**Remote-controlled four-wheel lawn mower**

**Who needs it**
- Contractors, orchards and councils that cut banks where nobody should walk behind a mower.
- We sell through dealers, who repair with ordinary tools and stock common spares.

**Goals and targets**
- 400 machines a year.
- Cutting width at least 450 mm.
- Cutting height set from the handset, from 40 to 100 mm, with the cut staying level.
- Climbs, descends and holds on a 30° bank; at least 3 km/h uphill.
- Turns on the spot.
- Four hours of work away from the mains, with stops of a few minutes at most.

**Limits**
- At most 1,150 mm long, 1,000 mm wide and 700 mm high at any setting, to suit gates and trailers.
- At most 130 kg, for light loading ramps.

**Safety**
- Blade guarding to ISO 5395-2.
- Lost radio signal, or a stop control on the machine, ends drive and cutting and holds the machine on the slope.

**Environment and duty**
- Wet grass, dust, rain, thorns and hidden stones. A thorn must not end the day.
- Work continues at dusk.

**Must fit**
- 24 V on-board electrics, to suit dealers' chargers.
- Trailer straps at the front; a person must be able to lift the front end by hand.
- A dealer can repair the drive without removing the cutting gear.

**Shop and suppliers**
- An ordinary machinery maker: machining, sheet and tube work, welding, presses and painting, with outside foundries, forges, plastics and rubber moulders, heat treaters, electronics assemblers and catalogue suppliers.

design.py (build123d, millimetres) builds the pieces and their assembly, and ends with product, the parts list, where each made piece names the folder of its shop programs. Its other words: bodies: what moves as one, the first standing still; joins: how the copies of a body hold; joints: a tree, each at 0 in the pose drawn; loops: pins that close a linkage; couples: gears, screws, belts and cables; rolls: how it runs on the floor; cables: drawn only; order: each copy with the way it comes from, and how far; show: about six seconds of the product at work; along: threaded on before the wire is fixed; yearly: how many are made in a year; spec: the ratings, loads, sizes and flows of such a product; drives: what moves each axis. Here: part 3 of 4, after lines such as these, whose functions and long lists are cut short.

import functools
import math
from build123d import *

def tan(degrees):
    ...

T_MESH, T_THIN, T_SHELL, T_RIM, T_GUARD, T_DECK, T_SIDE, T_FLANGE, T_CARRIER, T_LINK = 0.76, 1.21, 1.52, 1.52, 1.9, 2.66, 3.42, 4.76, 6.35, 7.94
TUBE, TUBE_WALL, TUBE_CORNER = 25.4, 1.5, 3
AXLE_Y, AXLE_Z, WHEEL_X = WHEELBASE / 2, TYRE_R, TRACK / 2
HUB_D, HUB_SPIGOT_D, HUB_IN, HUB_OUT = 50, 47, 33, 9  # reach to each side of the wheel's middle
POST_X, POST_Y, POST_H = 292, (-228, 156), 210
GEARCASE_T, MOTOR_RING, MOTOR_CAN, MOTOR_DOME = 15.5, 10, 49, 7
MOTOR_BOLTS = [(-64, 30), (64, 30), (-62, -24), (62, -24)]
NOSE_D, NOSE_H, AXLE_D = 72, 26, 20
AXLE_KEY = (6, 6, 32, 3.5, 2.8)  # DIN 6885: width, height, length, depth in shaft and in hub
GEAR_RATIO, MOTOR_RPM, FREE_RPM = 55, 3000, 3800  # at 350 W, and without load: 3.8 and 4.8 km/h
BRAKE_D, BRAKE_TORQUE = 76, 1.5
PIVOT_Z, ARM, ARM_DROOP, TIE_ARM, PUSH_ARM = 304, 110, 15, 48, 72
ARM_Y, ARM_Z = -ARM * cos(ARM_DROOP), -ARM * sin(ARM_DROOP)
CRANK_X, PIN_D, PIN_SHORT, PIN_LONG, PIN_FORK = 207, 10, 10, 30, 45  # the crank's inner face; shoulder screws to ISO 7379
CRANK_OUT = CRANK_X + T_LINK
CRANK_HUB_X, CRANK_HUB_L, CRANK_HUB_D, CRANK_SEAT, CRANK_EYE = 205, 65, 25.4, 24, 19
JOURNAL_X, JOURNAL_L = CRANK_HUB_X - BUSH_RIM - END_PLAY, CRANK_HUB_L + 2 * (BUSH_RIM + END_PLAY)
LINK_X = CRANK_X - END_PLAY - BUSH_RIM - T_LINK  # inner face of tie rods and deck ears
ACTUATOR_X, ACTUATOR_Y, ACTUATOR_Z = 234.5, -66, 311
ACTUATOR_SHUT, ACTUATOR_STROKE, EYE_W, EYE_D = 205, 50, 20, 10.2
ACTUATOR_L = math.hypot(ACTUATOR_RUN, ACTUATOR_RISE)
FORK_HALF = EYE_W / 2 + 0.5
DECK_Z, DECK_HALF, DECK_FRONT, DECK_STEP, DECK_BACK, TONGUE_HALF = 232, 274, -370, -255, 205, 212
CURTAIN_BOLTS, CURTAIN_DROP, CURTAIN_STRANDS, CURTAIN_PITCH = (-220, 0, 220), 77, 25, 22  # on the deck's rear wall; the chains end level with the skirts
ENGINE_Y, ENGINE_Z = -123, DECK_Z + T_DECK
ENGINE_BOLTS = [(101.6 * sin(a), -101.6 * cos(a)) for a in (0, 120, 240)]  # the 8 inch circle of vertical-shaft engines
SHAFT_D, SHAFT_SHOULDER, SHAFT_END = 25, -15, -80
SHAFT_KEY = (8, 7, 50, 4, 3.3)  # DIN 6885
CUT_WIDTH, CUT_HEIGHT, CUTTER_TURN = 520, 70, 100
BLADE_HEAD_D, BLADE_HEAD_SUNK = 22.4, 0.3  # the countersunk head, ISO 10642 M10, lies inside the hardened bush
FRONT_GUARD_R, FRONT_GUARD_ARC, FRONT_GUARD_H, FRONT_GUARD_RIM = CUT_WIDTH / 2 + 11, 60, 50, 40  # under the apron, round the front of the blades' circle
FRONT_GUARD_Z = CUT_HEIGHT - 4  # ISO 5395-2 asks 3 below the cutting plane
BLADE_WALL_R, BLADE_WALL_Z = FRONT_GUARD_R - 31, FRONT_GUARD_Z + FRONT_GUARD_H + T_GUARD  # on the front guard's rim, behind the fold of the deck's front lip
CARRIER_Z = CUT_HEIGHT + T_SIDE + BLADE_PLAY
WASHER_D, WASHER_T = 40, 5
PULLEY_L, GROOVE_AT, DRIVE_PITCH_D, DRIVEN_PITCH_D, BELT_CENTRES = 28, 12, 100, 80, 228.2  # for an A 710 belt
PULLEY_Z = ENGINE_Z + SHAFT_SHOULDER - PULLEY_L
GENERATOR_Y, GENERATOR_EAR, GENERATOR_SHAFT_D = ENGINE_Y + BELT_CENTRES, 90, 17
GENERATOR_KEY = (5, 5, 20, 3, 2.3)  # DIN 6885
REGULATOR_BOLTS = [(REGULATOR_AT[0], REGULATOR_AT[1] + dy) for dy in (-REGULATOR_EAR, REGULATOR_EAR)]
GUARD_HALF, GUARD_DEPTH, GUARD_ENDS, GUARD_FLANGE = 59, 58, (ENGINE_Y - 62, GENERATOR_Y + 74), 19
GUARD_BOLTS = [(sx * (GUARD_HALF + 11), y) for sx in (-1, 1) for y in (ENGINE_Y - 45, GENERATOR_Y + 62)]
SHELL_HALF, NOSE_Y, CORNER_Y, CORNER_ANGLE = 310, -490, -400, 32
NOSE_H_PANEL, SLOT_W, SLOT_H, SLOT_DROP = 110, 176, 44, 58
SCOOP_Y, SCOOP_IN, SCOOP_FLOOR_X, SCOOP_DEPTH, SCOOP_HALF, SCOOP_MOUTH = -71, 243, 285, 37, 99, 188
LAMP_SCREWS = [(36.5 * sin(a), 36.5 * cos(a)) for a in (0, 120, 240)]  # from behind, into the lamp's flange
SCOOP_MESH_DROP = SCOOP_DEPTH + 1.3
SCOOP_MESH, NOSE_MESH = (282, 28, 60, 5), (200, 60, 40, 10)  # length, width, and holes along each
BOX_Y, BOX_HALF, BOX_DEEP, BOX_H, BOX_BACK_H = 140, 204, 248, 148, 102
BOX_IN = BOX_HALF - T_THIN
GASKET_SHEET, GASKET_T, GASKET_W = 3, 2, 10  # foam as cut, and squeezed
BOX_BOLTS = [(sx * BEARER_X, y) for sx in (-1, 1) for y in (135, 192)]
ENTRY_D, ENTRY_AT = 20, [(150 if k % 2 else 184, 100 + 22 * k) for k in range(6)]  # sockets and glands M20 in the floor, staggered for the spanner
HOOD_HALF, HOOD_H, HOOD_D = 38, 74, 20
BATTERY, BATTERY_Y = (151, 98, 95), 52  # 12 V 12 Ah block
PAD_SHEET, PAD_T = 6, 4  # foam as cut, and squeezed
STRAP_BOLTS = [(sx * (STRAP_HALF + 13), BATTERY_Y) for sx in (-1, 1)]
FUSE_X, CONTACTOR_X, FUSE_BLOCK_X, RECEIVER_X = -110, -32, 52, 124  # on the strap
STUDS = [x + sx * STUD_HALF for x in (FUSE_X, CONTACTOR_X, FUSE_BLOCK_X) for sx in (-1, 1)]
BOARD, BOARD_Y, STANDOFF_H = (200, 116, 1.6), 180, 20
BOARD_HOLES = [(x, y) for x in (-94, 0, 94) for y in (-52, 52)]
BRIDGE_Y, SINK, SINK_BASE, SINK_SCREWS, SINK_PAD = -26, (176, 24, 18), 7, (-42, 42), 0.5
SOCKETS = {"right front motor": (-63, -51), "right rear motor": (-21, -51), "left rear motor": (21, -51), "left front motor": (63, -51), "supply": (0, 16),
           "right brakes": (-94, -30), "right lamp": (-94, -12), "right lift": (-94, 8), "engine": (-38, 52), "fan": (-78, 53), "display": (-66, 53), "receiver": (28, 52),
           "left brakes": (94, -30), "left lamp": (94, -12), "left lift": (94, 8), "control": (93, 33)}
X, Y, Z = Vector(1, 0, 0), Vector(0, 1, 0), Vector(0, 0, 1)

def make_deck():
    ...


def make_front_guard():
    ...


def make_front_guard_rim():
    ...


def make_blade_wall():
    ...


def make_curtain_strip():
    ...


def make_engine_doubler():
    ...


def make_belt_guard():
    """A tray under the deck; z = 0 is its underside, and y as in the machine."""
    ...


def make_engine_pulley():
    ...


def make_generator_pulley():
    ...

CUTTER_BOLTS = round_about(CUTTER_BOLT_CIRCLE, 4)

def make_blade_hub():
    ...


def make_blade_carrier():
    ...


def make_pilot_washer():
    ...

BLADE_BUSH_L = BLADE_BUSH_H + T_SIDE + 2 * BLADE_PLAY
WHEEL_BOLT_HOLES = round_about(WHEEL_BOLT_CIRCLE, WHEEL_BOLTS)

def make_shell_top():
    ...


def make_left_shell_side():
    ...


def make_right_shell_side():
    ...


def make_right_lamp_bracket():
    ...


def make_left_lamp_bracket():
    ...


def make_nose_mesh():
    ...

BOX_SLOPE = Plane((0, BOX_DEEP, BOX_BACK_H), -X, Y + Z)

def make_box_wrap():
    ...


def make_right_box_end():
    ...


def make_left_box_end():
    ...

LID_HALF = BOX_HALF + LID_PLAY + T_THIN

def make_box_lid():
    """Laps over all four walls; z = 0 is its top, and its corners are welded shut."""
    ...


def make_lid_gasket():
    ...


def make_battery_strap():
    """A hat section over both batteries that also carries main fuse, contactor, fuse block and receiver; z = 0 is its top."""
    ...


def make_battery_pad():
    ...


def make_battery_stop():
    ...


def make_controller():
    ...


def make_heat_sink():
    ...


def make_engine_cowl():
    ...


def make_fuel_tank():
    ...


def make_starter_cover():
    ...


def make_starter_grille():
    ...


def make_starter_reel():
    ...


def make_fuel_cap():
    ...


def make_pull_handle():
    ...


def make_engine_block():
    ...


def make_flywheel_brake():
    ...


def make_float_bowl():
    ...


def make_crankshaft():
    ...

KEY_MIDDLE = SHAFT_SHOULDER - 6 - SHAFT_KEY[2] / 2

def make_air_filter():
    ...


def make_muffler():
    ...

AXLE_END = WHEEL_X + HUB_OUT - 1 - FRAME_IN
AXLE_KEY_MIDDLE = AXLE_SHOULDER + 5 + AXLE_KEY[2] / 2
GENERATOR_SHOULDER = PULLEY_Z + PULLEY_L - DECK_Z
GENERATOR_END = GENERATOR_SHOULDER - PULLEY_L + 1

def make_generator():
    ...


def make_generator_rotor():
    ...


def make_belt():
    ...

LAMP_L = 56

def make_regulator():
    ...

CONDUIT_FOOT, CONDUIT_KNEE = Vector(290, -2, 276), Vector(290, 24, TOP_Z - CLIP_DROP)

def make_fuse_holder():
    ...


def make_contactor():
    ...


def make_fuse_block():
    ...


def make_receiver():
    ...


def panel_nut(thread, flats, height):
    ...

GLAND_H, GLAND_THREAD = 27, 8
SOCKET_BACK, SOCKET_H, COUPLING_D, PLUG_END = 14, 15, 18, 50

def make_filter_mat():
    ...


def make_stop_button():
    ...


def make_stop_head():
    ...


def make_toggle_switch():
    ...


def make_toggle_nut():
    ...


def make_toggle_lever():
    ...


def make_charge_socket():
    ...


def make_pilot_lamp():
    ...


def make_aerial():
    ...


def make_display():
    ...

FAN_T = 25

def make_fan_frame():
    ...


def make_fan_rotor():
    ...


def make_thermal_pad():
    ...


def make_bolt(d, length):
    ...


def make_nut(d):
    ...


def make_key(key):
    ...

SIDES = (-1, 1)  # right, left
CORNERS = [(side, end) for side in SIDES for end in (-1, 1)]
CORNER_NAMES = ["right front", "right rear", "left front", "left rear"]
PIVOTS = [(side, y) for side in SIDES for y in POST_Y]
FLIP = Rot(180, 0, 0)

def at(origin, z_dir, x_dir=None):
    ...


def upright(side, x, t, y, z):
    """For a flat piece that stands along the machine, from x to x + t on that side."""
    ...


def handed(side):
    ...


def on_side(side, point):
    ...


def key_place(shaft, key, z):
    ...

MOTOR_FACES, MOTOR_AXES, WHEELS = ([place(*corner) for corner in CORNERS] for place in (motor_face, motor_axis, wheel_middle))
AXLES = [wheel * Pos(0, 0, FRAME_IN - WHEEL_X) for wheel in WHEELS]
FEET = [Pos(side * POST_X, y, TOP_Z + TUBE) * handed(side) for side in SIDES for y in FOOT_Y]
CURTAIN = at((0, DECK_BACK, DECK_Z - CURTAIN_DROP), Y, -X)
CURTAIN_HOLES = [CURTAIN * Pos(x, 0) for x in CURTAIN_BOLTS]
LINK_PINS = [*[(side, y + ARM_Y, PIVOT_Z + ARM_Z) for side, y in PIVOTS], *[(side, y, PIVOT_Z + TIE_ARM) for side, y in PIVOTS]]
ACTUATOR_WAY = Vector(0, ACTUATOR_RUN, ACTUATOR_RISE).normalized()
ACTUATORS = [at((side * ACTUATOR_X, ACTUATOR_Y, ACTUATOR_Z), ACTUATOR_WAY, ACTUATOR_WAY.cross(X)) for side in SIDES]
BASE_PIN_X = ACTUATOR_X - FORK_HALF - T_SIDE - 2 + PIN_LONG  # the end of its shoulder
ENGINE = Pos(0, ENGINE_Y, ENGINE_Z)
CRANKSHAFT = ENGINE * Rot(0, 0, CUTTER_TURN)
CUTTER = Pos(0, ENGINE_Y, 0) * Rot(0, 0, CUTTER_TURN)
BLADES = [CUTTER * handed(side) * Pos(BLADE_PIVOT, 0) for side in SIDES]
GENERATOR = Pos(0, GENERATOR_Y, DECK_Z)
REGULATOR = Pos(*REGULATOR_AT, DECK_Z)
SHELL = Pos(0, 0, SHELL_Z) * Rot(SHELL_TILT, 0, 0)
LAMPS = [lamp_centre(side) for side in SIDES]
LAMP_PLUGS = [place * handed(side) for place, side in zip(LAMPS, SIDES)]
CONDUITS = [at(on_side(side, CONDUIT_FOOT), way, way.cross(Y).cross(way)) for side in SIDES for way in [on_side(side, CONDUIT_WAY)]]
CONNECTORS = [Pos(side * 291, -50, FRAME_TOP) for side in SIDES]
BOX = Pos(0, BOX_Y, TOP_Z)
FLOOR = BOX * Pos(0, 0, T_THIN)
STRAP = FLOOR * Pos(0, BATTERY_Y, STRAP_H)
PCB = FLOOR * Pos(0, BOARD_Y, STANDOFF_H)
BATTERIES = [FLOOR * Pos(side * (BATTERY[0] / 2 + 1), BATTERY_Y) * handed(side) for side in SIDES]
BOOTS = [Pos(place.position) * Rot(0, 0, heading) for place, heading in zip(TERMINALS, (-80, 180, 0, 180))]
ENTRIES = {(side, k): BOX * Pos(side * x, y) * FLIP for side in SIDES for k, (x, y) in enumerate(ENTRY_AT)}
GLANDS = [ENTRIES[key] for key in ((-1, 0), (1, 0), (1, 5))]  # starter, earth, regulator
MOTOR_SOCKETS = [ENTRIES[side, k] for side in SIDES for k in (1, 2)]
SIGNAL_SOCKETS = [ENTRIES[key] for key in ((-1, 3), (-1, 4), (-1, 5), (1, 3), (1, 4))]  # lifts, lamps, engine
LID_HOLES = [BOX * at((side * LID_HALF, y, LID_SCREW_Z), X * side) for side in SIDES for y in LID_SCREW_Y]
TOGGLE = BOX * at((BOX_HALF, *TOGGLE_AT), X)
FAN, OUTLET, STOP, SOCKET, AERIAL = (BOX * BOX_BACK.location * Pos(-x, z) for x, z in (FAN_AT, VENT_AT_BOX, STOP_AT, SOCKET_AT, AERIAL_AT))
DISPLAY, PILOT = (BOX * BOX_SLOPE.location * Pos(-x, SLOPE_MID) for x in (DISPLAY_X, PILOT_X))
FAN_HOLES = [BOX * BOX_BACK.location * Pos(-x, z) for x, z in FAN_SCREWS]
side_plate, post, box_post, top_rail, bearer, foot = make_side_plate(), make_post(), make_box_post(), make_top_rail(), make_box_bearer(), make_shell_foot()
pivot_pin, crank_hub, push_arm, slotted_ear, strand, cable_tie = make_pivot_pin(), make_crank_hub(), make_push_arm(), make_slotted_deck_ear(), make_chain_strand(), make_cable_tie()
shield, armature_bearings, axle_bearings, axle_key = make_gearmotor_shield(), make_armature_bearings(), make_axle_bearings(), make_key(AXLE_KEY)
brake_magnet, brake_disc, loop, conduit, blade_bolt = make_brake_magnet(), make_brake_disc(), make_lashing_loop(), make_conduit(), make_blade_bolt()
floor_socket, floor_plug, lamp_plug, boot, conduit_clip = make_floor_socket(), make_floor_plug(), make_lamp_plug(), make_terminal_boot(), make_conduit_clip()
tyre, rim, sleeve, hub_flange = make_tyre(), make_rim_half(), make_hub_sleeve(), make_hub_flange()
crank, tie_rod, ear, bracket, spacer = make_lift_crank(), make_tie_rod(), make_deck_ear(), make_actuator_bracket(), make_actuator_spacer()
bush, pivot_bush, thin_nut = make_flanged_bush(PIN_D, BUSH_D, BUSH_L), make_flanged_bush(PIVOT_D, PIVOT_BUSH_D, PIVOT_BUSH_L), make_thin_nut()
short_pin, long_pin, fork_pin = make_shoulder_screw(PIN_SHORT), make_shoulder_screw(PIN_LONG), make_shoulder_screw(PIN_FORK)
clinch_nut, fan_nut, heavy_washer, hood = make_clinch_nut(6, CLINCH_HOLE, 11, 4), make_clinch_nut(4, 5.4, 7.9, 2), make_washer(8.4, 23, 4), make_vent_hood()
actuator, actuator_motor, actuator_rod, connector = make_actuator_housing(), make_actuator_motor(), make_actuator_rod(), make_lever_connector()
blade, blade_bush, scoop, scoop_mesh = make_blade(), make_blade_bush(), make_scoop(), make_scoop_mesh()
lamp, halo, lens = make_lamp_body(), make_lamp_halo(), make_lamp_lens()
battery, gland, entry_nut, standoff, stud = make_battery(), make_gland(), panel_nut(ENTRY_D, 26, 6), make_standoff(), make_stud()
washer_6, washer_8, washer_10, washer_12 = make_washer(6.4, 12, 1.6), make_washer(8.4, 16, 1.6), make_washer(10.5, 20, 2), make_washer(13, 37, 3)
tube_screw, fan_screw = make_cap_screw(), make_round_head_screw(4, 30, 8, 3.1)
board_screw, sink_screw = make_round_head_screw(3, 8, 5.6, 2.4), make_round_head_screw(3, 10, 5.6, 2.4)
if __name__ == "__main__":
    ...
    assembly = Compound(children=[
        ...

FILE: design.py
        *[place * key_place(AXLE_D, AXLE_KEY, AXLE_KEY_MIDDLE) * axle_key for place in AXLES],  # Axle key
        *[place * sleeve for place in WHEELS],  # Hub sleeve
        *[place * Pos(0, 0, T_RIM) * hub_flange for place in WHEELS],  # Hub flange
        *[place * turn * rim for turn in (Rot(0, 0, 0), FLIP) for place in WHEELS],  # Rim half
        *[at((side * WHEEL_X, end * AXLE_Y, AXLE_Z), X, Z) * tyre for side, end in CORNERS],  # Tyre
        *[place * Pos(*bolt, T_RIM + T_FLANGE) * washer_10 for place in WHEELS for bolt in WHEEL_BOLT_HOLES],  # Wheel washer
        *[place * Pos(*bolt, T_RIM + T_FLANGE + 2) * make_bolt(10, 25) for place in WHEELS for bolt in WHEEL_BOLT_HOLES],  # Wheel bolt
        *[place * Pos(*bolt, -T_RIM) * FLIP * make_nut(10) for place in WHEELS for bolt in WHEEL_BOLT_HOLES],  # Wheel nut
        *[place * Pos(0, 0, HUB_OUT) * washer_12 for place in WHEELS],  # Axle washer
        *[place * Pos(0, 0, HUB_OUT + 3) * make_nut(12) for place in WHEELS],  # Axle nut

        *[upright(side, CRANK_X, T_LINK, y, PIVOT_Z) * crank for side, y in PIVOTS],  # Lift crank
        *[upright(side, LINK_X, T_LINK, POST_Y[0], PIVOT_Z + TIE_ARM) * tie_rod for side in SIDES],  # Tie rod
        *[at((side * CRANK_HUB_X, y, PIVOT_Z), X * side) * crank_hub for side, y in PIVOTS],  # Crank hub
        *[upright(side, ACTUATOR_X + FORK_HALF, T_CARRIER, POST_Y[1], PIVOT_Z) * push_arm for side in SIDES],  # Push arm
        *[at((side * (CRANK_HUB_X + x), y, PIVOT_Z), X * side * way) * pivot_bush for x, way in ((0, -1), (CRANK_HUB_L, 1)) for side, y in PIVOTS],  # Crank bush
        *[at((side * (LINK_X + T_LINK), y, z), X * side) * bush for side, y, z in [*LINK_PINS[1:4:2], *LINK_PINS[4:]]],  # Link bush
        *[at((side * JOURNAL_X, y, PIVOT_Z), X * -side) * heavy_washer for side, y in PIVOTS],  # Pivot washer
        *[at((side * (JOURNAL_X - 4), y, PIVOT_Z), X * -side) * make_bolt(8, 16) for side, y in PIVOTS],  # Pivot bolt
        *[at((side * CRANK_X, y, z), X * -side) * short_pin for side, y, z in LINK_PINS],  # Link pin
        *[at((side * CRANK_OUT, y, z), X * side) * thin_nut for side, y, z in LINK_PINS],  # Link pin nut
        *[place * actuator for place in ACTUATORS],  # Actuator housing
        *[place * actuator_motor for place in ACTUATORS],  # Actuator motor
        *[place * Pos(0, 0, ACTUATOR_L) * actuator_rod for place in ACTUATORS],  # Actuator rod
        *[at((side * CRANK_OUT, POST_Y[1], PIVOT_Z + PUSH_ARM), X * side) * spacer for side in SIDES],  # Actuator spacer
        *[at((side * (CRANK_X + PIN_FORK), POST_Y[1], PIVOT_Z + PUSH_ARM), X * -side) * fork_pin for side in SIDES],  # Rod pin
        *[at((side * (CRANK_X + PIN_FORK), POST_Y[1], PIVOT_Z + PUSH_ARM), X * side) * make_nut(8) for side in SIDES],  # Rod pin nut
        *[at((side * BASE_PIN_X, ACTUATOR_Y, ACTUATOR_Z), X * -side) * long_pin for side in SIDES],  # Base pin
        *[at((side * (BASE_PIN_X - PIN_LONG), ACTUATOR_Y, ACTUATOR_Z), X * side) * washer_10 for side in SIDES],  # Base pin washer
        *[at((side * BASE_PIN_X, ACTUATOR_Y, ACTUATOR_Z), X * side) * make_nut(8) for side in SIDES],  # Base pin nut
        *[place * connector for place in CONNECTORS],  # Lever connector
        *[place * conduit for place in CONDUITS],  # Conduit
        *[at(on_side(side, CONDUIT_KNEE + Y * 28), -Y) * conduit_clip for side in SIDES],  # Conduit clip

        Pos(0, 0, DECK_Z) * make_deck(),  # Deck-1
        Pos(0, ENGINE_Y, DECK_Z) * make_engine_doubler(),  # Engine doubler-1
        Pos(0, ENGINE_Y, FRONT_GUARD_Z) * make_front_guard(),  # Front guard-1
        Pos(0, ENGINE_Y, FRONT_GUARD_Z + FRONT_GUARD_H) * make_front_guard_rim(),  # Front guard rim-1
        Pos(0, ENGINE_Y, BLADE_WALL_Z) * make_blade_wall(),  # Blade wall-1
        CURTAIN * make_curtain_strip(),  # Curtain strip-1
        *[CURTAIN * Pos(CURTAIN_PITCH * (k - CURTAIN_STRANDS // 2), -8, T_GUARD) * strand for k in range(CURTAIN_STRANDS)],  # Chain strand
        *[place * Pos(0, 0, -T_DECK) * FLIP * make_bolt(6, 16) for place in CURTAIN_HOLES],  # Curtain bolt
        *[place * Pos(0, 0, T_GUARD) * make_nut(6) for place in CURTAIN_HOLES],  # Curtain nut
        *[upright(side, LINK_X, T_LINK, y, z) * ear for side, y, z in LINK_PINS[1:4:2]],  # Deck ear
        *[upright(side, LINK_X, T_LINK, y, z) * slotted_ear for side, y, z in LINK_PINS[0:4:2]],  # Slotted deck ear
        *[upright(side, x, T_SIDE, ACTUATOR_Y, ACTUATOR_Z) * bracket for side in SIDES for x in (ACTUATOR_X - FORK_HALF - T_SIDE, ACTUATOR_X + FORK_HALF)],  # Actuator bracket
        ENGINE * make_engine_block(),  # Engine block-1
        ENGINE * make_engine_cowl(),  # Engine cowl-1
        ENGINE * make_fuel_tank(),  # Fuel tank-1
        ENGINE * make_fuel_cap(),  # Fuel cap-1
        ENGINE * make_starter_cover(),  # Starter cover-1
        ENGINE * make_starter_grille(),  # Starter grille-1
        ENGINE * make_starter_reel(),  # Starter reel-1
        ENGINE * make_pull_handle(),  # Pull handle-1
        ENGINE * make_air_filter(),  # Air filter-1
        ENGINE * make_float_bowl(),  # Float bowl-1
        ENGINE * make_muffler(),  # Muffler-1
        ENGINE * make_flywheel_brake(),  # Flywheel brake-1
        CRANKSHAFT * make_crankshaft(),  # Crankshaft-1
        *[ENGINE * Pos(*bolt, -2 * T_DECK) * FLIP * make_bolt(8, 20) for bolt in ENGINE_BOLTS],  # Engine bolt
        CRANKSHAFT * key_place(SHAFT_D, SHAFT_KEY, KEY_MIDDLE) * make_key(SHAFT_KEY),  # Crankshaft key-1
        CUTTER * Pos(0, 0, PULLEY_Z) * make_engine_pulley(),  # Engine pulley-1
        CUTTER * Pos(0, 0, CARRIER_Z + T_CARRIER) * make_blade_hub(),  # Blade hub-1
        CUTTER * Pos(0, 0, CARRIER_Z) * make_blade_carrier(),  # Blade carrier-1
        CUTTER * Pos(0, 0, CARRIER_Z - WASHER_T) * make_pilot_washer(),  # Pilot washer-1
        CUTTER * Pos(0, 0, CARRIER_Z - WASHER_T) * FLIP * make_bolt(10, 110),  # Centre bolt-1
        *[CUTTER * Pos(*bolt, CARRIER_Z) * FLIP * make_bolt(8, 20) for bolt in CUTTER_BOLTS],  # Carrier bolt
        *[place * Pos(0, 0, CUT_HEIGHT) * blade for place in BLADES],  # Blade
        *[place * Pos(0, 0, CARRIER_Z - BLADE_BUSH_L) * blade_bush for place in BLADES],  # Blade bush
        *[place * Pos(0, 0, CARRIER_Z - BLADE_BUSH_L + BLADE_HEAD_SUNK) * FLIP * blade_bolt for place in BLADES],  # Blade bolt
        *[place * Pos(0, 0, CARRIER_Z + T_CARRIER) * make_nut(10) for place in BLADES],  # Blade nut
        GENERATOR * make_generator(),  # Generator-1
        GENERATOR * make_generator_rotor(),  # Generator rotor-1
        *[GENERATOR * Pos(side * GENERATOR_EAR, 0, 8) * make_bolt(8, 25) for side in SIDES],  # Generator bolt
        *[GENERATOR * Pos(side * GENERATOR_EAR, 0, -T_DECK) * FLIP * washer_8 for side in SIDES],  # Generator washer
        *[GENERATOR * Pos(side * GENERATOR_EAR, 0, -T_DECK - 1.6) * FLIP * make_nut(8) for side in SIDES],  # Generator nut
        GENERATOR * key_place(GENERATOR_SHAFT_D, GENERATOR_KEY, GENERATOR_SHOULDER - PULLEY_L / 2) * make_key(GENERATOR_KEY),  # Generator key-1
        Pos(0, GENERATOR_Y, PULLEY_Z) * make_generator_pulley(),  # Generator pulley-1
        Pos(0, GENERATOR_Y, PULLEY_Z - 4) * heavy_washer,  # Pulley washer-1
        Pos(0, GENERATOR_Y, PULLEY_Z - 4) * FLIP * make_bolt(8, 20),  # Pulley bolt-1
        Pos(0, ENGINE_Y, PULLEY_Z + GROOVE_AT) * make_belt(),  # Belt-1
        Pos(0, 0, DECK_Z - T_DECK - GUARD_DEPTH) * make_belt_guard(),  # Belt guard-1
        *[Pos(*bolt, DECK_Z - T_DECK - T_THIN) * FLIP * make_bolt(6, 10) for bolt in GUARD_BOLTS],  # Guard bolt
        *[Pos(*bolt, DECK_Z) * clinch_nut for bolt in GUARD_BOLTS],  # Guard nut
        REGULATOR * make_regulator(),  # Regulator-1
        *[Pos(*bolt, DECK_Z + 5) * make_bolt(6, 20) for bolt in REGULATOR_BOLTS],  # Regulator bolt
        *[Pos(*bolt, DECK_Z - T_DECK) * FLIP * make_nut(6) for bolt in REGULATOR_BOLTS],  # Regulator nut

        SHELL * make_shell_top(),  # Shell top-1
        SHELL * Pos(-SHELL_HALF, 0, 0) * make_right_shell_side(),  # Right shell side-1
        SHELL * Pos(SHELL_HALF, 0, 0) * make_left_shell_side(),  # Left shell side-1
        *[SHELL * Pos(0, SCOOP_Y, 0) * handed(side) * scoop for side in SIDES],  # Scoop
        *[SHELL * Pos(side * (SHELL_HALF - T_SHELL - SCOOP_MESH[1] / 2), SCOOP_Y, -SCOOP_MESH_DROP - T_MESH) * Rot(0, 0, 90) * scoop_mesh for side in SIDES],  # Scoop mesh
        SHELL * at((0, NOSE_Y + T_SHELL, -SLOT_DROP), Y) * make_nose_mesh(),  # Nose mesh-1
        LAMPS[0] * make_right_lamp_bracket(),  # Right lamp bracket-1
        LAMPS[1] * make_left_lamp_bracket(),  # Left lamp bracket-1
        *[place * foot for place in FEET],  # Shell foot
        *[place * Pos(0, 0, -TUBE_WALL) * FLIP * tube_screw for place in FEET],  # Shell bolt
        *[place * lamp for place in LAMPS],  # Lamp body
        *[place * halo for place in LAMPS],  # Lamp halo
        *[place * lens for place in LAMPS],  # Lamp lens
        *[place * lamp_plug for place in LAMP_PLUGS],  # Lamp plug
        *[place * Pos(*hole, -T_SHELL) * FLIP * board_screw for place in LAMPS for hole in LAMP_SCREWS],  # Lamp screw

        BOX * make_box_wrap(),  # Box wrap-1
        BOX * upright(-1, BOX_IN, T_THIN, 0, 0) * make_right_box_end(),  # Right box end-1
        BOX * upright(1, BOX_IN, T_THIN, 0, 0) * make_left_box_end(),  # Left box end-1
        FLOOR * Pos(0, BATTERY_Y + BATTERY[1] / 2 + T_THIN + 0.5, T_THIN) * make_battery_stop(),  # Battery stop-1

        *[BOX * Pos(*bolt, -TUBE_WALL) * FLIP * tube_screw for bolt in BOX_BOLTS],  # Box bolt
        *[FLOOR * Pos(*bolt) * clinch_nut for bolt in BOX_BOLTS],  # Box nut
        BOX * Pos(0, 0, BOX_H) * make_box_lid(),  # Box lid-1
        BOX * Pos(0, 0, BOX_H - T_THIN - GASKET_SHEET) * make_lid_gasket(),  # Lid gasket-1
        *[place * Pos(0, 0, BOX_IN - LID_HALF) * FLIP * clinch_nut for place in LID_HOLES],  # Lid nut
        *[place * washer_6 for place in LID_HOLES],  # Lid washer
        *[place * Pos(0, 0, 1.6) * make_bolt(6, 12) for place in LID_HOLES],  # Lid screw
        *[place * battery for place in BATTERIES],  # Battery
        *[place * boot for place in BOOTS],  # Terminal boot
        FLOOR * Pos(0, BATTERY_Y, BATTERY[2] + PAD_T - PAD_SHEET) * make_battery_pad(),  # Battery pad-1
        STRAP * make_battery_strap(),  # Battery strap-1
        *[FLOOR * Pos(*bolt, T_SHELL) * make_bolt(6, 12) for bolt in STRAP_BOLTS],  # Strap bolt
        *[BOX * Pos(*bolt) * FLIP * clinch_nut for bolt in STRAP_BOLTS],  # Strap nut
        *[STRAP * Pos(x, 0, -T_SHELL) * stud for x in STUDS],  # Strap stud
        *[STRAP * Pos(x, 0, 3) * make_nut(4) for x in STUDS],  # Stud nut
        STRAP * Pos(FUSE_X, 0) * make_fuse_holder(),  # Main fuse-1
        STRAP * Pos(CONTACTOR_X, 0) * make_contactor(),  # Contactor-1
        STRAP * Pos(FUSE_BLOCK_X, 0) * make_fuse_block(),  # Fuse block-1
        STRAP * Pos(RECEIVER_X, 0) * make_receiver(),  # Receiver-1
        PCB * make_controller(),  # Controller-1
        PCB * Pos(0, BRIDGE_Y, -SINK_PAD) * make_thermal_pad(),  # Thermal pad-1
        PCB * Pos(0, BRIDGE_Y, -SINK_PAD) * make_heat_sink(),  # Heat sink-1
        *[PCB * Pos(x, BRIDGE_Y, BOARD[2]) * sink_screw for x in SINK_SCREWS],  # Heat sink screw
        *[PCB * Pos(*hole, -STANDOFF_H) * standoff for hole in BOARD_HOLES],  # Standoff
        *[PCB * Pos(*hole, BOARD[2]) * board_screw for hole in BOARD_HOLES],  # Board screw
        *[PCB * Pos(*hole, -STANDOFF_H - T_THIN) * FLIP * board_screw for hole in BOARD_HOLES],  # Standoff screw
        *[place * gland for place in GLANDS],  # Gland
        *[place * floor_socket for place in MOTOR_SOCKETS],  # Motor socket
        *[place * floor_plug for place in MOTOR_SOCKETS],  # Motor plug
        *[place * floor_socket for place in SIGNAL_SOCKETS],  # Signal socket
        *[place * floor_plug for place in SIGNAL_SOCKETS],  # Signal plug
        *[place * entry_nut for place in ENTRIES.values()],  # Entry nut
        FAN * Pos(0, 0, -T_THIN) * FLIP * make_fan_frame(),  # Fan frame-1
        FAN * Pos(0, 0, -T_THIN) * FLIP * make_fan_rotor(),  # Fan rotor-1
        *[place * Pos(0, 0, -T_THIN - FAN_T) * FLIP * fan_screw for place in FAN_HOLES],  # Fan screw
        *[place * fan_nut for place in FAN_HOLES],  # Fan nut
        *[place * Pos(0, 0, HOOD_D) * hood for place in (FAN, OUTLET)],  # Vent hood
        FAN * make_filter_mat(),  # Filter mat-1
        STOP * make_stop_button(),  # Stop button-1
        STOP * make_stop_head(),  # Stop head-1
        STOP * panel_nut(22, 27, 6),  # Stop nut-1
        SOCKET * make_charge_socket(),  # Charge socket-1
        SOCKET * panel_nut(16, 19, 3),  # Socket nut-1
        AERIAL * make_aerial(),  # Aerial-1
        AERIAL * panel_nut(6.35, 8, 2),  # Aerial nut-1
        DISPLAY * make_display(),  # Display-1
        PILOT * make_pilot_lamp(),  # Pilot lamp-1
        PILOT * panel_nut(12, 14, 3),  # Pilot lamp nut-1
        TOGGLE * make_toggle_switch(),  # Main switch-1
        TOGGLE * make_toggle_lever(),  # Switch lever-1
        TOGGLE * make_toggle_nut(),  # Switch nut-1
    ])


# ---------------------------------------------------------------- product

def copies(name, *numbers):
    return [f"{name}-{n}" for n in numbers or [1]]


def first(name, count):
    return copies(name, *range(1, count + 1))


def one(*names):
    return [f"{name}-1" for name in names]


def nth(n, *names):
    return [f"{name}-{n}" for name in names]


def xyz(vector):
    return [round(v, 3) + 0.0 for v in vector]


def put(what, way=None, travel=40):
    return {"put": what, **({"from": xyz(way), "travel": travel} if way else {})}


def lead_in(what, *moves):
    return {"put": what, "path": [xyz(move) for move in moves]}


def group(name, steps, *moves):
    return [{"group": name, "steps": steps}, lead_in([f"@{name}"], *moves)]


def welds(*pairs):
    return [[a, b, "weld"] for a, b in pairs]


def made(name, material, finish):
    return {name: {"folder": name.lower().replace(" ", "_"), "material": material, "finish": finish}}


def bought(name, material, finish, grams, *threads):
    return {"bought": name, "material": material, "finish": finish, "grams": grams, **({"threads": list(threads)} if threads else {})}


def thread(male, d, pitch, z0, z1, point=(0, 0)):
    return {"male": male, "d": d, "pitch": pitch, "from": xyz((*point, z0)), "to": xyz((*point, z1))}


def hinge(name, on, moves, point, axis, **more):
    return {"name": name, "type": "hinge", "on": on, "moves": moves, "at": xyz(point), "axis": xyz(axis), **more}


BLACK, GREY, RED = "#121316 gloss paint", "#77767b paint", "#d01820 plastic"
ENGINE_UNIT = "vertical-shaft petrol engine 196 cc, 3.6 kW, shaft 25 mm, recoil and 24 V electric start, spring-set flywheel brake 5 N m held off by a 24 V solenoid"
GEARMOTOR = f"geared DC motor 24 V 350 W, {MOTOR_RPM} rpm, with {GEAR_RATIO}:1 gearbox and spring-applied brake {BRAKE_TORQUE} N m, 24 V 7 W, shaft 20 mm"
ACTUATOR = f"electric linear actuator 24 V, 1500 N, 6 mm/s, stroke {ACTUATOR_STROKE}, with position potentiometer 10k"
GENERATOR_UNIT = "permanent-magnet generator 28 V, 1000 W, three-phase"
HEADLAMP = "LED projector headlamp with halo ring, 84 mm, 24 V 10 W"
GLAND = "cable gland M20 x 1.5, cable 7 to 13 mm, nylon, IP68"
STOP_UNIT = "emergency stop button with 22 mm metal body, 40 mm head, twist release, 1 NC, 5 A"
TOGGLE_UNIT = "toggle switch with long red lever, M12, on-off, 15 A 24 V"
FAN_UNIT = "axial fan 60 x 60 x 25, 24 V, 38 m3/h"
SOCKET_UNIT = "charging socket M16, keyed, 3 pins, 7 A"
PILOT_UNIT = "red LED warning lamp M12, 24 V"
AERIAL_UNIT = "stub aerial 2.4 GHz with bulkhead socket"
PINS = {"Motor": "4 pins, 30 A", "Signal": "9 pins, 5 A"}  # lift uses 5, lamp 2 and engine 3, which returns through its earth lead; only the minus of lift and lamp has the same pin, so a plug in the wrong socket does no harm
PIN_THREAD = thread(True, 8, 1.25, -2.8, -13)
# Outside the box, every screw that has no nylon-insert nut goes in with medium-strength threadlocker, which is not listed as a join
STANDARD = {
    "ISO4017 M6x10": ["Guard bolt"], "ISO4017 M6x12": ["Strap bolt", "Lid screw"], "ISO4017 M6x16": ["Curtain bolt"], "ISO4017 M6x20": ["Regulator bolt"], "ISO4762 M6x10": ["Shell bolt", "Box bolt"],
    "ISO4017 M8x16": ["Motor bolt", "Pivot bolt"], "ISO4017 M8x20": ["Engine bolt", "Carrier bolt", "Pulley bolt"], "ISO4017 M8x25": ["Generator bolt"],
    "ISO4017 M10x25": ["Wheel bolt"], "ISO10642 M10x30": ["Blade bolt"], "ISO4017 M10x110": ["Centre bolt"],
    "ISO10511 M4": ["Stud nut"], "ISO7040 M6": ["Curtain nut", "Regulator nut"], "ISO7040 M8": ["Base pin nut", "Rod pin nut", "Generator nut"], "ISO7040 M10": ["Wheel nut", "Blade nut"], "ISO7040 M12": ["Axle nut"],
    "ISO7089 M6": ["Lid washer"], "ISO7089 M8": ["Generator washer"], "ISO7089 M10": ["Base pin washer", "Wheel washer"],
    "ISO7045 M4x30": ["Fan screw"], "ISO7045 M3x8": ["Board screw", "Standoff screw", "Lamp screw"], "ISO7045 M3x10": ["Heat sink screw"],
    "ISO4035 M8": ["Link pin nut"], "CLINCH M6": ["Lid nut", "Box nut", "Guard nut", "Strap nut"], "CLINCH M4": ["Fan nut"], "STUD M4x12": ["Strap stud"]}
BLACKENED = ["Wheel bolt", "Wheel washer", "Axle nut", "Motor bolt"]

PIECES = {}
for name in ("Side plate", "Pivot pin", "Blade carrier"):
    PIECES |= made(name, "structural steel S355", BLACK)
for name in ("Apron", "Front bumper", "Rear bumper", "Post", "Box post", "Top rail", "Top cross tube", "Low cross tube", "Box bearer", "Curtain strip", "Crank hub", "Lift crank", "Push arm", "Tie rod",
             "Deck", "Engine doubler", "Deck ear", "Slotted deck ear", "Actuator bracket", "Shell foot", "Front guard", "Front guard rim", "Blade wall", "Lashing loop"):
    PIECES |= made(name, "mild steel S235", BLACK)
for name in ("Shell top", "Right shell side", "Left shell side", "Scoop", "Scoop mesh", "Nose mesh", "Right lamp bracket", "Left lamp bracket",
             "Box wrap", "Right box end", "Left box end", "Battery stop", "Vent hood", "Box lid", "Belt guard"):
    PIECES |= made(name, "steel DC01", BLACK)
for name in ("Engine pulley", "Generator pulley", "Blade hub", "Pilot washer", "Blade bush"):
    PIECES |= made(name, "steel C45", "blackened steel")
PIECES |= {
    **made("Hub sleeve", "mild steel S235", "#2a2a2c paint"), **made("Hub flange", "mild steel S235", "#2a2a2c paint"),
    **made("Rim half", "mild steel S235", GREY), **made("Tyre", "rubber NR", "#2b2e33 rubber"),
    **made("Actuator spacer", "mild steel S235", "zinc steel"), **made("Blade", "wear steel 450 HB", "blackened steel"),
    **made("Battery strap", "galvanised steel DX51D", "zinc steel"), **made("Battery pad", "foam", "black foam"), **made("Lid gasket", "foam", "black foam"),
    **made("Controller", "FR4", "green"), **made("Heat sink", "aluminium 6063-T6", "aluminium"),
    **{name: {"bought": standard, "finish": "blackened steel" if name in BLACKENED else "zinc steel"} for standard, names in STANDARD.items() for name in names},
    "Engine block": bought(ENGINE_UNIT, "aluminium", "#3a3b3e paint", 7600, *[thread(False, 8, 1.25, 0, 16, bolt) for bolt in ENGINE_BOLTS]),
    "Crankshaft": bought(ENGINE_UNIT, "steel", "steel", 3900, thread(False, 10, 1.5, SHAFT_END, SHAFT_END + 32)),
    "Engine cowl": bought(ENGINE_UNIT, "PP", RED, 420),
    "Fuel tank": bought(ENGINE_UNIT, "HDPE", RED, 450),
    "Fuel cap": bought(ENGINE_UNIT, "PA6", "#26282c plastic", 45),
    "Starter cover": bought(ENGINE_UNIT, "PP", "#16171b plastic", 380),
    "Starter grille": bought(ENGINE_UNIT, "PP", "#26282c plastic", 60),
    "Starter reel": bought(ENGINE_UNIT, "PA6", "black plastic", 220),
    "Pull handle": bought(ENGINE_UNIT, "PP", "#26282c plastic", 35),
    "Air filter": bought(ENGINE_UNIT, "PP", "#1c1d20 plastic", 330),
    "Float bowl": bought(ENGINE_UNIT, "steel", "zinc steel", 35),
    "Muffler": bought(ENGINE_UNIT, "steel", "black paint", 850),
    "Flywheel brake": bought(ENGINE_UNIT, "steel", "zinc steel", 300),
    "Gearmotor shield": bought(GEARMOTOR, "aluminium", "aluminium", 180),
    "Gearmotor case": bought(GEARMOTOR, "aluminium", "#454a52 paint", 620, *[thread(False, 8, 1.25, 0, -GEARCASE_T, bolt) for bolt in MOTOR_BOLTS]),
    "Gearmotor can": bought(GEARMOTOR, "steel", BLACK, 780),
    "Gearmotor bell": bought(GEARMOTOR, "aluminium", "aluminium", 180),
    "Gearmotor armature": bought(GEARMOTOR, "steel", "copper", 720),
    "Brake magnet": bought(GEARMOTOR, "steel", "zinc steel", 260),
    "Brake disc": bought(GEARMOTOR, "steel", "steel", 30),
    "Armature bearings": bought(GEARMOTOR, "steel", "steel", 64),
    "Axle bearings": bought(GEARMOTOR, "steel", "steel", 196),
    "Gearmotor axle": bought(GEARMOTOR, "steel", "blackened steel", 620, thread(True, 12, 1.75, AXLE_END, AXLE_END + 20)),
    "Actuator housing": bought(ACTUATOR, "aluminium", "aluminium", 450),
    "Actuator motor": bought(ACTUATOR, "steel", "black paint", 273),
    "Actuator rod": bought(ACTUATOR, "stainless steel 304", "stainless steel", 277),
    "Generator": bought(GENERATOR_UNIT, "aluminium", "aluminium", 2100),
    "Generator rotor": bought(GENERATOR_UNIT, "steel", "steel", 1300, thread(False, 8, 1.25, GENERATOR_END, GENERATOR_END + 22)),
    "Belt": {**bought("V-belt A, 13 x 8, inside length 710", "rubber", "black rubber", 78), "flexible": True},
    "Chain strand": bought("link chain DIN5685-A 4 x 19, 4 links", "steel", BLACK, 24),
    "Lamp body": bought(HEADLAMP, "aluminium", "black paint", 210, *[thread(False, 3, 0.5, 0, 8.2, hole) for hole in LAMP_SCREWS], thread(True, 12, 1, -LAMP_L, -LAMP_L - 8)),
    "Lamp plug": bought("angled cable plug M12, keyed, 2 of 4 pins used, 4 A, IP67", "PA6", "black plastic", 9, thread(False, 12, 1, -LAMP_L - 0.5, -LAMP_L - 8)),
    "Conduit": {**bought("corrugated conduit, 12 outside, 160 long", "PA6", "black plastic", 3.2), "flexible": True},
    "Conduit clip": {**bought("self-adhesive clip for conduit of 12", "PA6", "black plastic", 0.9), "flexible": True},
    "Lamp halo": bought(HEADLAMP, "PC", "#c4c8d0 plastic", 12),
    "Lamp lens": bought(HEADLAMP, "glass", "clear", 30),
    "Lever connector": bought("lever connector, 2 poles in line, 32 A", "PA6", "#c9ccd2 plastic", 12),
    "Battery": bought("sealed lead-acid battery 12 V 12 Ah, 151 x 98 x 95, screw terminals M5", "ABS", "black plastic", 3500),
    "Terminal boot": bought("insulating boot for a battery post M5 and a ring lug of 16 mm2", "silicone", "black rubber", 4),
    "Main fuse": bought("bolt-down fuse 125 A, 32 V, in its holder", "PA6", "black plastic", 55),
    "Contactor": bought("DC contactor 150 A, coil 24 V 3 W", "PA6", "black plastic", 170),
    "Fuse block": bought("blade fuse block 32 V with negative bus 150 A, fuses 5 A and 7.5 A", "PA6", "black plastic", 60),
    "Regulator": bought("three-phase MOSFET rectifier and regulator, float voltage 27.4 V, 40 A, potted, finned", "aluminium", "aluminium", 380),
    "Cable tie": bought("black UV-resistant cable tie, 200 long, 4.8 wide", "PA6", "black plastic", 1.3),
    "Receiver": bought("radio receiver 2.4 GHz, 6 channels, 5 V, with fail-safe", "ABS", "black plastic", 15),
    "Display": bought("battery voltage display 24 V, snap-in, cut-out 45 x 26, sealed front with gasket, IP65", "ABS", "black plastic", 18),
    "Thermal pad": bought("thermal pad 176 x 24 x 0.5, insulating", "silicone", "grey", 5),
    "Standoff": bought("brass hexagon spacer M3 x 20, tapped through", "brass", "brass", 3.52, thread(False, 3, 0.5, 0, 10), thread(False, 3, 0.5, 20, 10)),
    "Gland": bought(GLAND, "PA6", "black plastic", 12.8, thread(True, ENTRY_D, 1.5, 0, -GLAND_THREAD)),
    **{f"{kind} socket": bought(f"keyed panel socket M20, {pins}, IP68", "PA6", "black plastic", 16, thread(True, ENTRY_D, 1.5, 0, -SOCKET_BACK), thread(True, COUPLING_D, 1, SOCKET_H, 3)) for kind, pins in PINS.items()},
    **{f"{kind} plug": bought(f"keyed cable plug with coupling nut, {pins}, IP68", "PA6", "black plastic", 22, thread(False, COUPLING_D, 1, 6, SOCKET_H)) for kind, pins in PINS.items()},
    "Filter mat": bought("coarse air filter foam, 20 ppi, 75 x 70 x 19.5", "foam", "black foam", 3),
    "Entry nut": bought("lock nut M20 x 1.5, nylon", "PA6", "black plastic", 1.9, thread(False, ENTRY_D, 1.5, -T_THIN, -T_THIN - 6)),
    "Fan frame": bought(FAN_UNIT, "PBT-GF30", "black plastic", 35),
    "Fan rotor": bought(FAN_UNIT, "PBT-GF30", "black plastic", 25),
    "Stop button": bought(STOP_UNIT, "zinc", "nickel", 40, thread(True, 22, 1, 0, -13)),
    "Stop head": bought(STOP_UNIT, "PA6", RED, 16),
    "Stop nut": bought("panel nut M22 x 1", "PA6", "black plastic", 3, thread(False, 22, 1, -T_THIN, -T_THIN - 6)),
    "Charge socket": bought(SOCKET_UNIT, "zinc", "nickel", 9, thread(True, 16, 1, 0, -12)),
    "Socket nut": bought("panel nut M16 x 1", "brass", "nickel", 2.5, thread(False, 16, 1, -T_THIN, -T_THIN - 3)),
    "Aerial": bought(AERIAL_UNIT, "TPE", "black plastic", 8, thread(True, 6.35, 0.7, 0, -10)),
    "Aerial nut": bought("panel nut 1/4-36", "brass", "brass", 0.5, thread(False, 6.35, 0.7, -T_THIN, -T_THIN - 2)),
    "Pilot lamp": bought(PILOT_UNIT, "brass", RED, 8, thread(True, 12, 1, 0, -14)),
    "Pilot lamp nut": bought("panel nut M12 x 1", "brass", "nickel", 1.5, thread(False, 12, 1, -T_THIN, -T_THIN - 3)),
    "Main switch": bought(TOGGLE_UNIT, "PA6", "black plastic", 24, thread(True, 12, 0.75, 0, 11)),
    "Switch lever": bought(TOGGLE_UNIT, "brass", RED, 6),
    "Switch nut": bought("panel nut M12 x 0.75", "brass", "nickel", 1.3, thread(False, 12, 0.75, 0, 2.5)),
    **{name: bought(f"shoulder screw 10 x {length}, M8, ISO 7379, 12.9", "steel", "zinc steel", grams, PIN_THREAD)
       for name, length, grams in (("Link pin", PIN_SHORT, 20.4), ("Base pin", PIN_LONG, 32.7), ("Rod pin", PIN_FORK, 41.9))},
    "Crank bush": bought("flanged composite bush 16 x 18 x 12, flange 24", "steel", "bronze", 6.29),
    "Link bush": bought("flanged composite bush 10 x 12 x 9, flange 18", "steel", "bronze", 3.39),
    "Axle key": bought("parallel key DIN6885 A 6 x 6 x 32, steel C45", "steel", "steel", 8.68),
    "Crankshaft key": bought("parallel key DIN6885 A 8 x 7 x 50, steel C45", "steel", "steel", 21.23),
    "Generator key": bought("parallel key DIN6885 A 5 x 5 x 20, steel C45", "steel", "steel", 3.71),
    "Axle washer": bought("large or penny washer ISO7093 M12, 37 x 3, zinc steel", "steel", "blackened steel", 22.2),
    **{name: bought("heavy washer DIN6340 M8, 23 x 4, hardened", "steel", "zinc steel", 11.3) for name in ("Pulley washer", "Pivot washer")},
}

ENGINE_PARTS = one("Engine block", "Engine cowl", "Fuel tank", "Fuel cap", "Starter cover", "Starter grille", "Starter reel", "Pull handle", "Air filter", "Float bowl", "Muffler", "Flywheel brake")
BODIES = {
    "frame": one("Apron"),
    "deck": [*one("Deck", "Engine doubler", "Generator", "Regulator", "Belt", "Belt guard"), *ENGINE_PARTS, *first("Actuator bracket", 4), *first("Engine bolt", 3), *first("Guard bolt", 4), *first("Guard nut", 4),
             *one("Front guard", "Front guard rim", "Blade wall", "Curtain strip"), *first("Chain strand", CURTAIN_STRANDS), *first("Curtain bolt", 3), *first("Curtain nut", 3),
             *[copy for name in ("Deck ear", "Slotted deck ear", "Link bush", "Regulator bolt", "Regulator nut", "Generator bolt", "Generator washer", "Generator nut", "Base pin", "Base pin washer", "Base pin nut") for copy in first(name, 2)]],
    "cutter": [*one("Crankshaft", "Crankshaft key", "Engine pulley", "Blade hub", "Blade carrier", "Pilot washer", "Centre bolt"), *first("Carrier bolt", 4), *first("Blade bush", 2), *first("Blade bolt", 2), *first("Blade nut", 2)],
    "generator rotor": one("Generator rotor", "Generator key", "Generator pulley", "Pulley washer", "Pulley bolt"),
}
JOINTS, LOOPS, COUPLES, DRIVES = [], [], [], []
JOINS = [
    *welds(("Front bumper-1", "Apron-1"), ("Engine doubler-1", "Deck-1"), ("Nose mesh-1", "Shell top-1"), ("Battery stop-1", "Box wrap-1")),
    *welds(*[(copy, "Deck-1") for copy in (*first("Deck ear", 2), *first("Slotted deck ear", 2), *first("Actuator bracket", 4))]),
    *welds(*[(copy, "Box wrap-1") for copy in first("Vent hood", 2)]),
    *welds(("Front guard-1", "Deck-1"), ("Front guard rim-1", "Deck-1"), ("Front guard rim-1", "Front guard-1"), ("Blade wall-1", "Deck-1"), ("Blade wall-1", "Front guard rim-1"), *[(copy, "Apron-1") for copy in first("Lashing loop", 2)]),
    *[[f"Lid nut-{n}", f"{hand} box end-1", "press"] for n, hand in enumerate(("Right", "Right", "Left", "Left"), 1)],
    *[[f"Strap nut-{n}", "Box wrap-1", "press"] for n in (1, 2)],
    *[[f"Terminal boot-{n}", f"Battery-{2 - n % 2}", "press"] for n in range(1, 5)],
    *[[f"{nut}-{n}", sheet, "press"] for nut, sheet in (("Box nut", "Box wrap-1"), ("Fan nut", "Box wrap-1"), ("Guard nut", "Deck-1")) for n in range(1, 5)],
    *[[f"Lamp lens-{n}", f"Lamp body-{n}", "glue"] for n in (1, 2)],
    *[[f"Strap stud-{n}", "Battery strap-1", "press"] for n in range(1, 7)],
    ["Receiver-1", "Battery strap-1", "glue"], ["Battery pad-1", "Battery strap-1", "glue"], ["Lid gasket-1", "Box lid-1", "glue"],  # adhesive tape
    ["Display-1", "Box wrap-1", "snap"],
]
FIT_MOTORS, FIT_CRANKS, FIT_LINKS, FIT_WHEELS, FIT_LAMPS, FIT_LID = [], [], [], [], [], []
CRANK_SWING = [-25, 19.5]  # between the actuators' end switches: the blades cut from 118 down to 36 above the ground

for n, (corner, (side, end)) in enumerate(zip(CORNER_NAMES, CORNERS), 1):
    out, four, pivot = X * side, range(4 * n - 3, 4 * n + 1), Vector(side * CRANK_X, POST_Y[end > 0], PIVOT_Z)
    wheel, rotor, crank_body = f"{corner} wheel", f"{corner} armature", f"{corner} crank"
    BODIES[wheel] = [*nth(n, "Gearmotor axle", "Axle key", "Hub sleeve", "Hub flange", "Tyre", "Axle washer", "Axle nut"), *copies("Rim half", n, n + 4), *copies("Wheel washer", *four), *copies("Wheel bolt", *four), *copies("Wheel nut", *four)]
    BODIES[rotor] = nth(n, "Gearmotor armature", "Brake disc")
    BODIES[crank_body] = [*nth(n, "Lift crank", "Crank hub"), *copies("Crank bush", n, n + 4), *copies("Link pin", n, n + 4), *copies("Link pin nut", n, n + 4), *(nth(n // 2, "Push arm", "Rod pin", "Rod pin nut", "Actuator spacer") if end > 0 else [])]
    JOINTS += [hinge(wheel, "frame", wheel, WHEELS[n - 1].position, X), hinge(rotor, "frame", rotor, MOTOR_AXES[n - 1].position, X), hinge(crank_body, "frame", crank_body, pivot, X, range=CRANK_SWING)]
    COUPLES += [{"follows": rotor, "drive": wheel, "ratio": -GEAR_RATIO, "between": nth(n, "Gearmotor armature", "Gearmotor axle"), "unit": True}]
    DRIVES += [{"joint": wheel, "by": nth(n, "Gearmotor can", "Gearmotor armature"), "rated": 49, "peak": 80, "speed": round(6 * FREE_RPM / GEAR_RATIO), "brake": True}]  # at 19 and 30 A, 81 % through the gears
    deck_pin = pivot + Vector(0, ARM_Y, ARM_Z)
    if corner == "left rear":
        JOINTS += [hinge("deck", crank_body, "deck", deck_pin, X)]
    else:
        LOOPS += [{"between": ["deck", crank_body], "at": xyz(deck_pin), "axis": xyz(X), **({"type": "slot", "along": xyz(Y)} if end < 0 else {})}]
    JOINS += [*welds(nth(n, "Hub flange", "Hub sleeve"), nth(n, "Pivot pin", "Post"), nth(n, "Lift crank", "Crank hub"), (f"Post-{n}", f"Side plate-{(n + 1) // 2}"), (f"Post-{n}", f"Top rail-{(n + 1) // 2}"),
                     (f"Shell foot-{n}", f"{corner.split()[0].title()} shell side-1")),
              *[[bush, f"Crank hub-{n}", "press"] for bush in copies("Crank bush", n, n + 4)], [f"Link bush-{n + 2}", f"Tie rod-{(n + 1) // 2}", "press"], [f"Cable tie-{n}", f"Top rail-{(n + 1) // 2}", "tie"]]
    FIT_MOTORS += [lead_in(nth(n, "Gearmotor case", "Gearmotor shield", "Gearmotor can", "Gearmotor bell", "Gearmotor armature", "Armature bearings", "Brake magnet", "Brake disc", "Axle bearings", "Gearmotor axle"), Z * -220),
                   put(copies("Motor bolt", *four), out, 20), put(nth(n, "Axle key"), Plane(AXLES[n - 1]).x_dir, 10)]
    with_arm = [put(nth(n // 2, "Push arm"), out, 30)] if end > 0 else []
    with_actuator = [put(nth(n // 2, "Actuator spacer"), Z, 30), put(nth(n // 2, "Actuator housing", "Actuator motor", "Actuator rod"), Z, 60), put(nth(n // 2, "Rod pin"), -out, 65), put(nth(n // 2, "Rod pin nut"), out, 15)] if end > 0 else []
    FIT_CRANKS += [*group(crank_body, [put(nth(n, "Crank hub")), put(nth(n, "Lift crank"), -out, 15), *with_arm, put(nth(n, "Crank bush"), -out, 15), put(nth(n + 4, "Crank bush"), out, 15), *with_actuator], out * -69, Z * -400),
                   put(nth(n, "Pivot washer"), -out, 10), put(nth(n, "Pivot bolt"), -out, 20)]
    FIT_WHEELS += [*group(wheel, [put(nth(n, "Hub sleeve")), put(nth(n, "Hub flange"), out, 12), put(nth(n, "Rim half"), -out, 80), put(nth(n, "Tyre"), -out, 90), put(nth(n + 4, "Rim half"), -out, 50),
                                  put(copies("Wheel washer", *four), out, 10), put(copies("Wheel bolt", *four), out, 25), put(copies("Wheel nut", *four), -out, 15)], out * 80),
                   put(nth(n, "Axle washer"), out, 25), put(nth(n, "Axle nut"), out, 20)]

for n, (hand, side) in enumerate(zip(("right", "left"), SIDES), 1):
    out, pair, shell_side = X * side, (2 * n - 1, 2 * n), f"{hand.title()} shell side-1"
    tie, housing, rod, rear, front = f"{hand} tie rod", f"{hand} actuator", f"{hand} actuator rod", f"{hand} rear crank", f"{hand} front crank"
    BODIES |= {tie: [f"Tie rod-{n}", *copies("Link bush", 2 * n + 1, 2 * n + 2)], housing: nth(n, "Actuator housing", "Actuator motor"), rod: nth(n, "Actuator rod"), f"blade {n}": nth(n, "Blade")}
    JOINTS += [hinge(tie, rear, tie, (side * LINK_X, POST_Y[1], PIVOT_Z + TIE_ARM), X), hinge(housing, "deck", housing, ACTUATORS[n - 1].position, X),
               {"name": f"{hand} lift", "type": "slide", "on": housing, "moves": rod, "at": xyz(ACTUATORS[n - 1].position), "axis": xyz(ACTUATOR_WAY),
                "range": [round(ACTUATOR_SHUT - ACTUATOR_L, 1), round(ACTUATOR_SHUT + ACTUATOR_STROKE - ACTUATOR_L, 1)]}]
    LOOPS += [{"between": [tie, front], "at": xyz((side * LINK_X, POST_Y[0], PIVOT_Z + TIE_ARM)), "axis": xyz(X)},
              {"between": [rod, rear], "at": xyz((side * ACTUATOR_X, POST_Y[1], PIVOT_Z + PUSH_ARM)), "axis": xyz(X)}]
    DRIVES += [{"joint": f"{hand} lift", "by": nth(n, "Actuator housing", "Actuator rod"), "rated": 1500, "peak": 1500, "speed": 6}]
    JOINS += [*welds(*[(copy, f"Side plate-{n}") for copy in one("Apron", "Rear bumper", "Low cross tube")], ("Top cross tube-1", f"Top rail-{n}"), (f"Box post-{n}", "Low cross tube-1"),
                     nth(n, "Box post", "Box bearer"), (f"Push arm-{n}", f"Crank hub-{2 * n}"), (f"Box bearer-{n}", "Top cross tube-1"), (shell_side, "Shell top-1"), (f"Scoop-{n}", "Shell top-1"),
                     (f"Scoop mesh-{n}", shell_side), nth(n, "Scoop mesh", "Scoop"), (f"{hand.title()} lamp bracket-1", "Shell top-1"), (f"{hand.title()} box end-1", "Box wrap-1")),
              [*nth(n, "Link bush", "Deck ear"), "press"], [*nth(n, "Conduit clip", "Conduit"), "clamp"], [*nth(n, "Conduit clip", "Top rail"), "glue"],
              [*nth(n, "Lever connector", "Side plate"), "glue"]]
    FIT_LINKS += [*group(tie, [put(nth(n, "Tie rod")), put(copies("Link bush", 2 * n + 1, 2 * n + 2), out, 12)], out * -20), put(copies("Link pin", 2 * n + 3, 2 * n + 4), -out, 30),
                  lead_in(nth(2 * n + 3, "Link pin nut"), out * 7, Z * 40), lead_in(nth(2 * n + 4, "Link pin nut"), out * 7, Y * 120)]
    FIT_LAMPS += [put(nth(n, "Lamp body", "Lamp halo", "Lamp lens"), Plane(LAMPS[n - 1]).z_dir, 70), put(copies("Lamp screw", 3 * n - 2, 3 * n - 1, 3 * n), -Plane(LAMPS[n - 1]).z_dir, 60),
                  put(nth(n, "Lamp plug"), -Plane(LAMPS[n - 1]).z_dir, 10)]
    FIT_LID += [put(copies("Lid washer", *pair), out, 10), put(copies("Lid screw", *pair), out, 15)]

JOINS += welds(*[(copy, "Curtain strip-1") for copy in first("Chain strand", CURTAIN_STRANDS)])
JOINTS += [hinge("cutter", "deck", "cutter", ENGINE.position, Z), hinge("generator", "deck", "generator rotor", GENERATOR.position, Z),
           *[hinge(f"blade {n}", "cutter", f"blade {n}", (place * Pos(0, 0, CUT_HEIGHT)).position, Z, holds_by="load") for n, place in enumerate(BLADES, 1)]]  # the blades swing freely, and only their own whirl holds them out
COUPLES += [{"follows": "generator", "drive": "cutter", "between": one("Generator pulley", "Engine pulley"), "belt": "Belt-1"}]
DRIVES += [{"joint": "cutter", "by": one("Engine block", "Crankshaft"), "rated": 10.5, "peak": 11.5, "speed": 18000}]


def each_side(steps):
    return [step for n, side in enumerate(SIDES, 1) for step in steps(n, X * side)]


SHELL_UP, SLOPE_OUT = Plane(SHELL).z_dir, BOX_SLOPE.z_dir
# Frame, curtain, cranks, deck, box, shell and hubs are each welded and coated before anything is screwed or pressed to them; here each appears where it is fitted
ORDER = [
    put(one("Apron")), *each_side(lambda n, out: [put(nth(n, "Side plate"), out, 60)]), put(one("Front bumper"), -Y), put(first("Lashing loop", 2), Z), put(one("Rear bumper"), Y, 120), put(one("Low cross tube"), -Z, 80),
    put([*first("Post", 4), *first("Box post", 2)], Z), *each_side(lambda n, out: [put(copies("Pivot pin", 2 * n - 1, 2 * n), -out, 40)]), put(first("Top rail", 2), Z), put(first("Box bearer", 2), Z), put(one("Top cross tube"), Z),
    *FIT_CRANKS, *FIT_LINKS,
    *group("deck", [put(one("Deck")), put([*one("Engine doubler"), *first("Deck ear", 2), *first("Slotted deck ear", 2), *first("Actuator bracket", 4)], Z, 20),
                    put(one("Blade wall"), -Z, 120), put(one("Front guard rim"), -Z, 70), put(one("Front guard"), -Z, 70), put(first("Guard nut", 4), Z, 10),
                    *group("curtain", [put(one("Curtain strip")), put(first("Chain strand", CURTAIN_STRANDS), Y, 20)], Y * 40), put(first("Curtain bolt", 3), -Y, 25), put(first("Curtain nut", 3), Y, 15),
                    *each_side(lambda n, out: [put(nth(n, "Link bush"), out, 12)]), put(one("Regulator"), Z, 20), put(first("Regulator bolt", 2), Z, 50), put(first("Regulator nut", 2), -Z, 30)], Z * -300),
    *each_side(lambda n, out: [put(copies("Link pin", 2 * n - 1, 2 * n), -out, 30), lead_in(nth(2 * n - 1, "Link pin nut"), out * 7, Z * 100), put(nth(2 * n, "Link pin nut"), out, 120), put(nth(n, "Base pin washer"), -out, 60),
                               put(nth(n, "Base pin"), -out, 120), put(nth(n, "Base pin nut"), out, 15), put(nth(n, "Lever connector"), Z, 20)]),
    *FIT_MOTORS,
    put(one("Generator", "Generator rotor"), Z, 50), put(first("Generator bolt", 2), Z, 30), put(first("Generator washer", 2), -Z, 20), put(first("Generator nut", 2), -Z, 20),
    put([*ENGINE_PARTS, "Crankshaft-1"], Z, 300), put(first("Engine bolt", 3), -Z, 25),
    put(one("Crankshaft key"), Plane(CRANKSHAFT).x_dir, 10), put(one("Generator key"), X, 10), put(one("Engine pulley", "Generator pulley"), -Z, 70), put(one("Pulley washer"), -Z, 10), put(one("Pulley bolt"), -Z, 25),
    {"put": one("Belt"), "in_place": "wound"}, put(one("Belt guard"), -Z, 80), put(first("Guard bolt", 4), -Z, 15), put(one("Blade hub"), -Z, 120),
    *group("cutter", [put(one("Blade carrier")), put(first("Blade", 2), -Z, 10), put(first("Blade bush", 2), -Z, 10), put(first("Blade bolt", 2), -Z, 30), put(first("Blade nut", 2), Z, 15)], Z * -60),
    put(one("Pilot washer"), -Z, 20), put(one("Centre bolt"), -Z, 115), put(first("Carrier bolt", 4), -Z, 25),
    *group("box", [
        put(one("Box wrap")), put(one("Right box end"), -X, 10), put(one("Left box end"), X, 10), put(one("Battery stop"), Z, 30), lead_in(first("Box nut", 4), Z * 15, Y * -50, Z * 150),
        *each_side(lambda n, out: [put(copies("Lid nut", 2 * n - 1, 2 * n), -out, 30)]), put(first("Strap nut", 2), -Z, 10),
        put(first("Fan nut", 4), Y, 10), put(first("Vent hood", 2), Y, 20), lead_in(one("Fan frame", "Fan rotor"), Y * -60, Z * 150), lead_in(first("Fan screw", 4), Y * -60, Z * 150), put(one("Filter mat"), -Z, 80),
        put([*first("Gland", 3), *first("Motor socket", 4), *first("Signal socket", 5)], -Z, 20), lead_in(first("Entry nut", 12), Z * 15, Y * -50, Z * 150),
        *group("controller", [put(one("Heat sink")), put(one("Thermal pad"), Z, 10), put(one("Controller"), Z, 10), put(first("Heat sink screw", 2), Z, 12),
                              put(first("Standoff", 6), -Z, 10), put(first("Board screw", 6), Z, 12)], Z * 25, Y * -60, Z * 150), put(first("Standoff screw", 6), -Z, 12),
        put(one("Stop button", "Stop head"), Y, 45), put(one("Charge socket", "Aerial"), Y, 20), lead_in(one("Stop nut", "Socket nut", "Aerial nut"), Y * -70, Z * 120),
        put(one("Display", "Pilot lamp"), SLOPE_OUT, 30), lead_in(one("Pilot lamp nut"), SLOPE_OUT * -28, Y * -40, Z * 80), put(one("Main switch", "Switch lever"), -X, 45), put(one("Switch nut"), X, 45),
        put(first("Battery", 2), Z, 150),
        *group("strap", [put(one("Battery strap")), put(first("Strap stud", 6), -Z, 15), put(one("Battery pad"), -Z, 10), put(one("Main fuse", "Contactor", "Fuse block", "Receiver"), Z, 15), put(first("Stud nut", 6), Z, 12)], Z * 150),
        put(first("Strap bolt", 2), Z, 150), put(first("Terminal boot", 4), Z, 50)], Z * 60),
    put(first("Box bolt", 4), -Z, 40), put([*first("Motor plug", 4), *first("Signal plug", 5)], -Z, 20),
    {"put": first("Cable tie", 4), "in_place": "tied"}, put(first("Conduit clip", 2), -Z, 20), {"put": first("Conduit", 2), "in_place": "threaded"},
    *group("shell", [put(one("Shell top")), put(one("Nose mesh"), Y, 20), put(one("Right lamp bracket", "Left lamp bracket"), -SHELL_UP, 20),
                     *each_side(lambda n, out: [put(nth(n, "Scoop"), -SHELL_UP, 20), put(one(("Right", "Left")[n - 1] + " shell side"), out, 40), put(nth(n, "Scoop mesh"), -SHELL_UP, 20),
                                                put(copies("Shell foot", 2 * n - 1, 2 * n), -out, 20)]), *FIT_LAMPS], Z * 200),
    *each_side(lambda n, out: [lead_in(copies("Shell bolt", 2 * n - 1, 2 * n), Z * -60, out * 60)]), *FIT_WHEELS,
    *group("lid", [put(one("Box lid")), put(one("Lid gasket"), -Z, 25)], Z * 40), *FIT_LID,
]


def cable(d, finish, *corners, start="frame", end="frame"):
    """Straight runs between the corners, with bends of three diameters. One that goes from one body to another hangs free from its second to its fourth corner."""
    corners = [c.position if isinstance(c, Location) else Vector(c) for c in corners]
    ways = [(b - a).normalized() for a, b in zip(corners, corners[1:])]
    stops = [(corners[0], ways[0])]
    for corner, before, after in zip(corners[1:], ways, ways[1:]):
        setback = 3 * d * tan(before.get_angle(after) / 2)
        stops += [(corner - before * setback, before), (corner + after * setback, after)]
    stops.append((corners[-1], ways[-1]))
    if start != end:
        del stops[2:6]
    return {"d": d, "finish": finish, "through": [[start if k < 2 else end, xyz(point), xyz(way)] for k, (point, way) in enumerate(stops)]}


def at_entry(side, k, *heights):
    """Points on the axis of a gland or socket, above the box's floor."""
    return [ENTRIES[side, k] * Pos(0, 0, -z) for z in heights]


def into_socket(name, above, aside=0):
    x, y = SOCKETS[name]
    return [PCB * Pos(x + aside, y, above - STANDOFF_H - T_THIN), PCB * Pos(x + aside, y, BOARD[2])]


def pigtail(d, side, k, above, name):
    """From the back of a socket in the floor to its plug on the controller."""
    return cable(d, SHEATH, *at_entry(side, k, SOCKET_BACK, above), *into_socket(name, above))


def post_top(x, height, post):
    return STRAP * Pos(x + post[0], post[1], height + 6)
